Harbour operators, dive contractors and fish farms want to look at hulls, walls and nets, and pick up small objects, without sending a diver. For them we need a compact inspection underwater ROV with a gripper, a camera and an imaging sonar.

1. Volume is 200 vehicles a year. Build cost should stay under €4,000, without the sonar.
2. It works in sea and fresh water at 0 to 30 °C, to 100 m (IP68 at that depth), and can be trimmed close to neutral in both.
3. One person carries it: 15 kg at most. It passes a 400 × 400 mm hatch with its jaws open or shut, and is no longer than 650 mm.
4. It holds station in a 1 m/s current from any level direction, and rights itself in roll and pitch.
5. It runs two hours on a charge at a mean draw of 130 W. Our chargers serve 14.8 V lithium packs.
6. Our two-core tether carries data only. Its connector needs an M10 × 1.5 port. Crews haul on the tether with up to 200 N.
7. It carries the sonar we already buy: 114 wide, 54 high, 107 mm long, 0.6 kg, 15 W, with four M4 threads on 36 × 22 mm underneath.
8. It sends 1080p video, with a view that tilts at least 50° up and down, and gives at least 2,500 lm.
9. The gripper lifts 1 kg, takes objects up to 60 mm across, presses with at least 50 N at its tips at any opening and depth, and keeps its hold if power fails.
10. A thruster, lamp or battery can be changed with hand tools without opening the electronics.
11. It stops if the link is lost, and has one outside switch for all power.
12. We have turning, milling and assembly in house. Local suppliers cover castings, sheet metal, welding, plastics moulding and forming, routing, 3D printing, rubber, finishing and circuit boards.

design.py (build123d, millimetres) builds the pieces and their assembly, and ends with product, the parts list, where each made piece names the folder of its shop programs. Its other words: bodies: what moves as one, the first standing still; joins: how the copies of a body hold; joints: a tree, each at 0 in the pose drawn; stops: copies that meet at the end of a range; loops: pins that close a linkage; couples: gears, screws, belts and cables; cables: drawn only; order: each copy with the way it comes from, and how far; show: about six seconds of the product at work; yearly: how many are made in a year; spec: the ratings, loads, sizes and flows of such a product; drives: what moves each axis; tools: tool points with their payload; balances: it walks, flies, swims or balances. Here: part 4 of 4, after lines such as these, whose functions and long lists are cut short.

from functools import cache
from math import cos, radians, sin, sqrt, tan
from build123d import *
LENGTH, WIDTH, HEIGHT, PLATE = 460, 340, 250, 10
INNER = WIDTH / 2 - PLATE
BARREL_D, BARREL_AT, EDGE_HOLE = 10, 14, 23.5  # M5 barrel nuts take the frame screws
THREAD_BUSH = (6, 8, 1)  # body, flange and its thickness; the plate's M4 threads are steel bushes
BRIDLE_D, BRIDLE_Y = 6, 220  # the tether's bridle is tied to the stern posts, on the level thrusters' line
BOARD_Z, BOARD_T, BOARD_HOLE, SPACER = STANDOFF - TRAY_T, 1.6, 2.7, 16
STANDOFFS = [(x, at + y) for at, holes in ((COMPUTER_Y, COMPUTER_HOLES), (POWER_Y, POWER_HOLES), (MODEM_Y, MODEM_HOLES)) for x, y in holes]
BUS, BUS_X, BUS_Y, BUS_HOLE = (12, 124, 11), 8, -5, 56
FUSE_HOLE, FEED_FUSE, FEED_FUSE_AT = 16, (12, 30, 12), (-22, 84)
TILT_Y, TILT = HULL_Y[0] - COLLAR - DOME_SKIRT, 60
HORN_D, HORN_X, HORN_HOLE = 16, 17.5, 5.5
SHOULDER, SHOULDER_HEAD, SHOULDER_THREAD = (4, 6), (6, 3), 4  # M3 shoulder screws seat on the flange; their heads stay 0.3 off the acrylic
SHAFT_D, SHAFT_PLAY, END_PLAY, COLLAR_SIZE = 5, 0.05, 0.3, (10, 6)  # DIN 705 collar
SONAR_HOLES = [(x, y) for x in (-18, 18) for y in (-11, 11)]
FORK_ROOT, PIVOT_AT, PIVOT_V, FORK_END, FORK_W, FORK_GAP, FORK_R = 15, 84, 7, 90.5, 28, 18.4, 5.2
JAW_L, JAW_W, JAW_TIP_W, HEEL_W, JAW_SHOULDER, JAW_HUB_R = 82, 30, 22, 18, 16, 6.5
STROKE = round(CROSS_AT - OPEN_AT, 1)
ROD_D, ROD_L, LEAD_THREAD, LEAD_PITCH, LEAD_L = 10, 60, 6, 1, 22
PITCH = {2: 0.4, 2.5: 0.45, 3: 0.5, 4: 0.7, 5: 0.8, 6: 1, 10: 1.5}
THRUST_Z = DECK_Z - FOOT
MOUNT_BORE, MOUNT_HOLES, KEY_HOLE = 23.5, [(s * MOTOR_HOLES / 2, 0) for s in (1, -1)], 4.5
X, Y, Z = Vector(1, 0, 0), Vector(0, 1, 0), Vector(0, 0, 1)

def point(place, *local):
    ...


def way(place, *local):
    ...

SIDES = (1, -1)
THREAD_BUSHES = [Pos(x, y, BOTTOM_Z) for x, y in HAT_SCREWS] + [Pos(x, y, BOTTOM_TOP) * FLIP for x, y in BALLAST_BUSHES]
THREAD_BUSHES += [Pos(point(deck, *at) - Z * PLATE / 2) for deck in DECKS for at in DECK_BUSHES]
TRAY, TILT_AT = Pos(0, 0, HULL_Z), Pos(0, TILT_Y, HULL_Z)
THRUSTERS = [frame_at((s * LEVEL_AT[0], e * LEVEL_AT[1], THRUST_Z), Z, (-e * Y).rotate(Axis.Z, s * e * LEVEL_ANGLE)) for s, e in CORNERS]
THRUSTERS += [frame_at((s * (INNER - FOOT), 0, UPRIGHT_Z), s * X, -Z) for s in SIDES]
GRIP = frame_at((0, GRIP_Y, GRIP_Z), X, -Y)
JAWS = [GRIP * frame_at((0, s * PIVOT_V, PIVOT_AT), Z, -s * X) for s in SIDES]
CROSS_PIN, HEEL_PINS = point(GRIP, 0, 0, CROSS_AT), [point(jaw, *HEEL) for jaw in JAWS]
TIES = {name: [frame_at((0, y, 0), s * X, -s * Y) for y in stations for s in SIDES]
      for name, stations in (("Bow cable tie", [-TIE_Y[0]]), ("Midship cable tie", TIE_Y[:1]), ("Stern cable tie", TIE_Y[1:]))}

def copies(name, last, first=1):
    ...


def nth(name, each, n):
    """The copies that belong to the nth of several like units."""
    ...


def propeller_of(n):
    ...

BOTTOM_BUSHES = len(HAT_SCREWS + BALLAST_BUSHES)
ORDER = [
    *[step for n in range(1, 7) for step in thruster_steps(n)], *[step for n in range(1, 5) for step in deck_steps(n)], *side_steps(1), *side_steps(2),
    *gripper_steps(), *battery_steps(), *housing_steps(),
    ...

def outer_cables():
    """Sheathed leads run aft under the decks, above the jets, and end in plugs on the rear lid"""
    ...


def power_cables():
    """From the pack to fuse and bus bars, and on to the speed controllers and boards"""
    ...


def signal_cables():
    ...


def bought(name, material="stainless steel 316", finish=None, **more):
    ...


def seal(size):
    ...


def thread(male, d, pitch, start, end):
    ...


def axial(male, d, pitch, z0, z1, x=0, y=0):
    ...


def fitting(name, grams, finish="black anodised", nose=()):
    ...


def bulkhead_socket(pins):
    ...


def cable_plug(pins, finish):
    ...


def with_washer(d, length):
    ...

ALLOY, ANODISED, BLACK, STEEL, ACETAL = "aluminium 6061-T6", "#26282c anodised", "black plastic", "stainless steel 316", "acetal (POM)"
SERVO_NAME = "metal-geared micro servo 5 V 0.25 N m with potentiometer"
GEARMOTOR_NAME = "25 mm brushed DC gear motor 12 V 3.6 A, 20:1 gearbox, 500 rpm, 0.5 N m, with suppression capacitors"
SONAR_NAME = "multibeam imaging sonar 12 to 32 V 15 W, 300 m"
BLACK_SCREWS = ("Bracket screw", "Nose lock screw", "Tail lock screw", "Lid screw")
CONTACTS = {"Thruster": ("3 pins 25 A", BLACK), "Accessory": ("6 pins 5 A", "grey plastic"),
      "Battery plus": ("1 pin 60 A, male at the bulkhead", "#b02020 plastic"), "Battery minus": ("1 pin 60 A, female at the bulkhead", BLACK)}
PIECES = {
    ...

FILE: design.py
    "Sleeve bearing": bought("flanged polymer sleeve bearing 5 x 7 x 6", ACETAL, "#d9cf9c plastic", grams=0.2),  # a filled grade that runs in water
    "Shaft collar": bought("shaft collar DIN 705 A5", grams=2.6,
          threads=[thread(False, 3, 0.5, (0, SHAFT_D / 2, COLLAR_SIZE[1] / 2), (0, COLLAR_SIZE[0] / 2, COLLAR_SIZE[1] / 2))]),
    "Penetrator": fitting("potted cable penetrator M10 x 1.5, for one cable to 6 mm", 8),
    **{f"{kind} socket": bulkhead_socket(pins) for kind, (pins, _) in CONTACTS.items()},
    **{f"{kind} plug": cable_plug(*sizes) for kind, sizes in CONTACTS.items()},
    "Tether socket": fitting("keyed underwater bulkhead socket M10 x 1.5, 4 pins 5 A, 300 m, with pigtails", 8),  # for the tether's own plug
    "Depth sensor": fitting("pressure and temperature sensor 30 bar, M10 x 1.5", 8, "#b02020 anodised"),
    "Vent plug": fitting("vacuum test and relief vent plug M10 x 1.5", 7),
    "Cut-off switch": fitting("rotary bulkhead switch M10 x 1.5, 26 V 5 A", 12, "#b02020 anodised"),
    "Cradle liner": bought("self-adhesive rubber strip 18 x 1.5, with a punched hole", "rubber EPDM", "black rubber"),
    "Cradle dowel": bought("ISO2338 5x10"),
    **{name: bought("cable tie 3.6 x 140, weatherproof", "PA6", BLACK, grams=0.5) for name in TIES},
    "Yoke liner": bought("self-adhesive rubber strip 10 x 1.5", "rubber EPDM", "black rubber"),
    "Battery": bought("lithium-ion battery pack 14.8 V 18 Ah with protection board, thermistor, solid-state switch, XT90 and switch sockets and pull loop, 90 A", "PVC", "#2456b0 plastic", grams=1150),
    "Pack plug": bought("XT90 plug with sheath, 2 pins 90 A", "PA6", "#e8cc1e plastic", grams=8),
    "Switch plug": bought("keyed crimp plug, 2 pins 3 A, 2.5 mm pitch", "PA6", "white plastic", grams=0.5),
    "Battery lock screw": bought("socket shoulder screw 4 x 6, M3", threads=[axial(True, 3, PITCH[3], 0, -SHOULDER_THREAD)]),
    "Pack sponge": bought("self-adhesive sponge pad 15 x 15 x 1.2", "foam", "dark grey rubber"),
    "Battery pad": bought("self-adhesive sponge ring 74 x 58 x 6", "foam", "dark grey rubber"),
    "Battery rear pad": bought("self-adhesive sponge ring 74 x 58 x 25", "foam", "dark grey rubber"),
    "Computer": bought("single-board computer 85 x 56, 5 V 6 W, with heat sink", "FR4", "#1f7a3c plastic", grams=50),
    "Autopilot": bought("autopilot board with gyros, accelerometers, compass and 16 PWM outputs, 5 V 1 W", "FR4", "#1d2f66 plastic", grams=24),
    "Tether modem": bought("two-wire Ethernet tether modem 7 to 28 V 3 W", "FR4", "#1d2f66 plastic", grams=28),
    "Speed controller": bought("reversible sensorless brushless speed controller 7 to 26 V 30 A", "FR4", "#2456b0 plastic", grams=12),
    "Bus bar": bought("insulated bus bar terminal block, 8 screws, 100 A", "PA6-GF30", BLACK, grams=42,
          threads=[axial(False, 3, 0.5, 0, -8, 0, s * BUS_HOLE) for s in SIDES]),
    "Main fuse": bought("MIDI fuse 60 A 32 V in its holder", "PA6-GF30", BLACK, grams=20, threads=[axial(False, 3, 0.5, 0, -8, 0, s * FUSE_HOLE) for s in SIDES]),
    "Feed fuse": bought("mini blade fuse 15 A 32 V in a self-adhesive holder", "PA6-GF30", BLACK, grams=6),
    "Tray grommet": bought("oval rubber grommet for a 16 x 7 slot in 1.5 mm sheet", "rubber EPDM", "black rubber"),
    "Network plug": bought("RJ45 plug with latch and short boot, on the modem's patch lead", "PC", "#2456b0 plastic", grams=2),
    "USB plug": bought("USB-A plug, moulded on its lead", "PVC", BLACK, grams=4),
    "Current sensor": bought("Hall current sensor module 100 A", "FR4", "#b02020 plastic", grams=10),
    "Leak probe": bought("self-adhesive sponge leak sensor probe", "FR4", "#2456b0 plastic", grams=1),
    "Tilt servo": bought(SERVO_NAME, "ABS", BLACK, grams=12),
    "Tilt servo horn": bought(SERVO_NAME, "aluminium 6061-T6", "aluminium", grams=2,
          threads=[thread(False, 2, 0.4, (HORN_X, 0, s * HORN_HOLE), (HORN_X - 3, 0, s * HORN_HOLE)) for s in SIDES]),
    "Camera": bought("1080p low-light USB camera module 32 x 32 with lens, 5 V 1 W", "FR4", BLACK, grams=14),
    "LED module": bought("LED lamp module 15 W 1500 lm on an aluminium core with a wire notch, with constant-current driver and thermal cut-back at 55 C, 10 to 18 V", "aluminium 6061-T6", "#fff6d0 plastic", grams=3),
    "Lamp window": bought("toughened glass disc 25 x 3", "glass", "clear", grams=3.7),
    "Sonar": bought(SONAR_NAME, ALLOY, ANODISED, grams=580, threads=[axial(False, 4, 0.7, 0, 9.5, x, y) for x, y in SONAR_HOLES]),
    "Sonar guard": bought(SONAR_NAME, ALLOY, "#1496e6 anodised", grams=14),
    "Sonar bezel": bought(SONAR_NAME, ALLOY, "#1496e6 anodised", grams=12),
    "Gripper gearmotor": bought(GEARMOTOR_NAME, "steel", "zinc steel", grams=96, threads=[axial(False, 3, 0.5, 0, -6, x, y) for x, y in MOUNT_HOLES]),
    "Gearmotor shaft": bought(GEARMOTOR_NAME, "stainless steel 303", grams=2),
    "Link pin": bought("dowel pin 4 x 18, knurled at one end"),
    "Pivot pin": bought("dowel pin 5 x 28, knurled at one end"),
    "Barrel nut": bought("slotted barrel nut M5, 10 x 10", threads=[thread(False, 5, PITCH[5], (-BARREL_D / 2, 0, 0), (BARREL_D / 2, 0, 0))]),
    "Thread bush": bought("knurled press-in threaded bush M4 with flange, 6 x 10", threads=[axial(False, 4, PITCH[4], -THREAD_BUSH[2], PLATE)]),
    "Frame screw": with_washer(5, 30), "Yoke screw": with_washer(4, 25), "Thruster screw": with_washer(3, 16),
    **{name: with_washer(4, 20) for name in ("Float screw", "Lamp screw", "Gripper clamp screw")},
    "Bearing inner ring": {"bought": "BEARING 6000"},
    "Bearing outer ring": {"bought": "BEARING 6000"},
    "Bearing clip": bought("DIN6799 8"),
    "Spacer": bought("hexagon spacer M2.5 x 16, male and female", "PA6", "white plastic", grams=0.4,
          threads=[axial(True, 2.5, 0.45, 0, -6), axial(False, 2.5, 0.45, SPACER, SPACER - 7)]),
    "Thermal pad": bought("self-adhesive thermal gap pad 12 x 16 x 3, 6 W/m K", "silicone", "grey rubber", grams=2),
    "Gripper board spacer": bought("round spacer 2.7 x 5 x 3", "PA6", "white plastic", grams=0.05),
    "Tilt bush": bought("round spacer 3.2 x 5 x 4", grams=0.4),
    "Standoff": bought("STANDOFF M2.5x8"),
    "Main radial O-ring": seal("100x3"), "Main face O-ring": seal("86x2.5"), "Battery radial O-ring": seal("72x3"), "Battery face O-ring": seal("67x2.5"),
    "Port O-ring": seal("10.5x1.5"),
    "Lamp O-ring": seal("19.5x1.5"), "Gripper O-ring": seal("28x2"), "Rod O-ring": seal("9.5x2"), "Bush O-ring": seal("19.5x2"),
    **{name: {"bought": "INSERT M3x4"} for name in ("Duct insert", "Frame insert")},
    # Hub, collar, drive and motor screws have a nylon locking patch; screws in wet aluminium go in with anti-seize
    **{name: bought(size, finish="blackened steel" if name in BLACK_SCREWS else None) for size, names in {
        "ISO7380 M4x20": ["Ballast screw"],
        "ISO7380 M4x10": ["Sonar screw", "Bracket screw"],
        "ISO7380 M3x8": ["Nose lock screw", "Terminal screw", "Hub screw", "Motor screw", "Tilt screw"],
        "ISO7380 M3x6": ["Tray screw", "Main lock screw", "Tail lock screw"],
        "ISO4762 M4x20": ["Cradle screw", "Cradle clamp screw"],
        "ISO4762 M3x16": ["Pinch screw"],
        "ISO4762 M3x12": ["Lid screw"],
        "ISO4762 M2x6": ["Horn screw"],
        "ISO7045 M2.5x8": ["Board screw", "Gripper board screw"],
        "ISO4026 M3x3": ["Collar screw"],
        "ISO4026 M3x4": ["Drive screw"],
        "TAPPING 2.2x6.5": ["Camera screw"],
        "TAPPING 2.2x9.5": ["Servo screw"],
        "TAPPING 2.2x13": ["Arm screw"],
        "TAPPING 2.9x9.5": ["Nose screw"],
    }.items() for name in names},
}

THRUSTER_NAMES = ["port bow thruster", "starboard bow thruster", "port stern thruster", "starboard stern thruster", "port vertical thruster",
      "starboard vertical thruster"]
JAW_NAMES, LINK_NAMES = ("upper jaw", "lower jaw"), ("upper link", "lower link")


def hinge(name, on, at, axis, **more):
    return {"name": name, "type": "hinge", "on": on, "moves": name, "at": [round(v, 3) for v in at], "axis": [round(v, 5) for v in axis], **more}


def run(turns):
    return {name: 360 * n for name, n in zip(THRUSTER_NAMES, turns)}


product = {
    "name": "Compact inspection underwater ROV with gripper",
    "yearly": 200,
    "pieces": PIECES,
    "bodies": {
        "frame": ["Bottom plate-1"],
        **{name: [f"{piece}-{n}" for piece in ("Rotor can", "Rotor magnets", "Rotor shaft", "Shaft collar", "Collar screw", "Tail cone")] + [propeller_of(n),
              *nth("Hub screw", 2, n)] for n, name in enumerate(THRUSTER_NAMES, 1)},
        "camera": ["Camera cradle-1", "Camera-1", "Tilt servo horn-1", *copies("Horn screw", 2), *copies("Camera screw", 4)],
        "rod": ["Push rod-1", "Crosshead-1", "Link pin-1"],
        "lead screw": ["Lead screw-1", "Bearing inner ring-1", "Bearing clip-1", "Gearmotor shaft-1", "Drive screw-1"],
        **{name: [f"Jaw-{n}", f"Link pin-{n + 1}"] for n, name in enumerate(JAW_NAMES, 1)},
        **{name: [f"Link-{n}"] for n, name in enumerate(LINK_NAMES, 1)},
    },

    "joins": [
        *[[f"Float core-{n}", other, "glue"] for n in range(1, 5) for other in (f"Float cover-{n}", *nth("Float anchor", 2, n))],
        *[[f"Cradle liner-{n}", f"Cradle half-{n}", "glue"] for n in range(1, 5)],
        *[[f"Cradle liner-{n}", "Main tube-1", "clamp"] for n in range(1, 5)],
        *[[f"Cradle dowel-{n}", f"Cradle half-{n}", "press"] for n in range(1, 5)],
        *[[f"{name}-{k + 1}", f"Deck plate-{1 + k % 2 + 2 * (place.position.Y > 0)}", "tie"] for name, places in TIES.items() for k, place in enumerate(places)],
        ["Battery pad-1", "Battery flange-1", "glue"], ["Battery rear pad-1", "Battery flange-2", "glue"],
        ["Pack plug-1", "Battery-1", "press"], ["Switch plug-1", "Battery-1", "press"],
        *[join for n in (1, 2) for join in (
            [f"Yoke liner-{n}", f"Battery yoke-{n}", "glue"], [f"Yoke liner-{n}", "Battery tube-1", "clamp"],
            [f"USB plug-{n}", "Computer-1", "press"],
            [f"Lamp clamp-{n}", f"Lamp body-{n}", "clamp"], [f"LED module-{n}", f"Lamp body-{n}", "glue"], [f"Gripper clamp-{n}", "Gripper tube-1", "clamp"],
            [f"Frame insert-{n}", "Camera frame-1", "press"], [f"Pivot pin-{n}", "Gripper nose-1", "press"], [f"Link pin-{n + 1}", f"Jaw-{n}", "press"])],
        *[join for n in range(1, 7) for join in (
            [f"Thruster stator-{n}", f"Motor base-{n}", "glue"], [f"Rotor magnets-{n}", f"Rotor can-{n}", "glue"], [f"Rotor shaft-{n}", f"Rotor can-{n}", "press"],
            *[[bush, f"Motor base-{n}", "press"] for bush in nth("Sleeve bearing", 2, n)], *[[insert, f"Duct-{n}", "press"] for insert in nth("Duct insert", 4, n)],
            [f"Speed controller-{n}", "Tray-1", "glue"])],
        *[[standoff, "Tray-1", "press"] for standoff in copies("Standoff", len(STANDOFFS))],
        ["Thermal pad-1", "Gripper tail-1", "glue"], ["Current sensor-1", "Tray-1", "glue"], ["Feed fuse-1", "Tray-1", "glue"],
        ["Leak probe-1", "Camera frame-1", "glue"], ["Leak probe-2", "Main flange-2", "glue"], ["Network plug-1", "Computer-1", "press"],
        *[[sponge, "Battery-1", "glue"] for sponge in copies("Pack sponge", 6)],
        *[[bush, "Bottom plate-1" if k < BOTTOM_BUSHES else f"Deck plate-{(k - BOTTOM_BUSHES) // 2 + 1}", "press"]
          for k, bush in enumerate(copies("Thread bush", len(THREAD_BUSHES)))],
        ["Frame insert-3", "Camera frame-1", "press"], ["Link pin-1", "Crosshead-1", "press"], ["Bearing inner ring-1", "Lead screw-1", "press"],
    ],
    "joints": [
        *[hinge(name, "frame", place.position, way(place, 0, 0, 1)) for name, place in zip(THRUSTER_NAMES, THRUSTERS)],
        {**hinge("camera", "frame", TILT_AT.position, X, range=[-TILT, TILT]), "name": "camera tilt"},
        {"name": "grip", "type": "slide", "on": "frame", "moves": "rod", "at": list(CROSS_PIN), "axis": list(Y), "range": [0, STROKE]},
        hinge("lead screw", "frame", GRIP.position, Y),
        *[hinge(name, "frame", place.position, X) for name, place in zip(JAW_NAMES, JAWS)],
        *[hinge(name, "rod", CROSS_PIN, X) for name in LINK_NAMES],
    ],
    "stops": [{"joint": "grip", "at": at, "between": ["Jaw-1", "Jaw-2"]} for at in (0, STROKE)],  # tips, then spurs; the gripper board senses the stall and switches off
    "loops": [{"between": [link, jaw], "at": list(at), "axis": list(X)} for link, jaw, at in zip(LINK_NAMES, JAW_NAMES, HEEL_PINS)],
    "couples": [{"follows": "lead screw", "drive": "grip", "ratio": -360 / LEAD_PITCH, "between": ["Lead screw-1", "Push rod-1"]}],
    "drives": [
        *[{"joint": name, "by": [f"Thruster stator-{n}", f"Rotor magnets-{n}"], "rated": 0.5, "peak": 0.67, "speed": 25200} for n, name in enumerate(THRUSTER_NAMES, 1)],
        {"joint": "camera tilt", "by": ["Tilt servo-1", "Tilt servo horn-1"], "rated": 0.1, "peak": 0.25, "speed": 60},
        # 3 A give 0.4 N m, and the lead screw makes 600 N of that; it holds the grip without current
        {"joint": "grip", "by": ["Gripper gearmotor-1", "Gearmotor shaft-1"], "rated": 300, "peak": 600, "speed": 8},
    ],
    "tools": [{"on": "Jaw-2", "at": list(point(JAWS[1], JAW_L - 3, 1 - PIVOT_V)), "payload_kg": 1}],
    "balances": True,  # it swims; set down, it stands on its legs
    # Rails and what they feed
    # 14.8 V, 60 A: battery (its solid-state switch is worked by the cut-off switch, through the switch plug) > XT90 plug
    #   > a 6 mm2 lead, penetrator, plug and socket for each pole, the two of opposite gender > 60 A main fuse > current sensor > bus bars.
    #   Bus bars > six 30 A speed controllers > sockets > leads of 3 x 1.5 mm2 > stators, 24 A peak each; the autopilot caps their sum.
    # 14.8 V, 8 A: bus bars > 15 A feed fuse > 1.5 mm2 > power board, 10 A fuse > a fuse for each branch, all on 0.35 mm2:
    #   3 A > gripper board, whose bridge holds the gearmotor to 3 A and, by its duty, 12 V, and whose controller switches off 0.1 s into a stall;
    #   2 A each > two lamps, 1 A each, through the dimmer; 2 A > sonar, 1 A; 1 A > modem, 0.2 A.
    # 5 V, 3 A: the power board's converter > tilt servo, depth sensor, autopilot, which feeds the current sensor, and computer, which feeds the camera.
    # Signals: tether socket > modem > computer; sonar and camera > computer; autopilot, at 3.3 V > speed controllers, servo, gripper board and dimmer;
    #   depth sensor, current sensor and both leak probes > autopilot. The thrusters stop when the link is lost; the cut-off switch kills every rail.
    # The plugs come off the rear lid before the tray or the battery's cap is drawn out.
    "cables": outer_cables() + power_cables() + signal_cables(),
    "order": ORDER,
    "show": [
        {"light": True, "move": run((0, 0, 0, 0, 4, -4)), "seconds": 1, "steady": True},
        {"move": {**run((-6, -6, -6, -6, 6, -6)), "camera tilt": -45, "grip": STROKE}, "seconds": 1.6},
        {"move": {**run((-10, -2, -10, -2, 7, -7)), "camera tilt": 55}, "seconds": 1.2},
        {"move": {**run((-11, -3, -11, -3, 8, -8)), "grip": 0}, "seconds": 1.6},
        {"move": {**run((-6, 2, -6, 2, 3, -3)), "camera tilt": 0}, "seconds": 1.2},
    ],
    "spec": {
        "grams": 11000,
        "depth_m": 100, "volts": 14.8, "watts": 130, "run_hours": 2, "ip": 68, "size": [WIDTH, None, None],
        "loads": [
            {"joint": "grip", "newtons": 600},
            {"on": "Side plate-1", "newtons": 200, "way": list(Y), "at": [INNER + PLATE / 2, BRIDLE_Y + BRIDLE_D / 2, THRUST_Z]},  # the tether
            *[{"in": name, "bar": 10} for name in ("Main tube-1", "Battery tube-1")],  # the sea presses from outside
        ],
    },
}
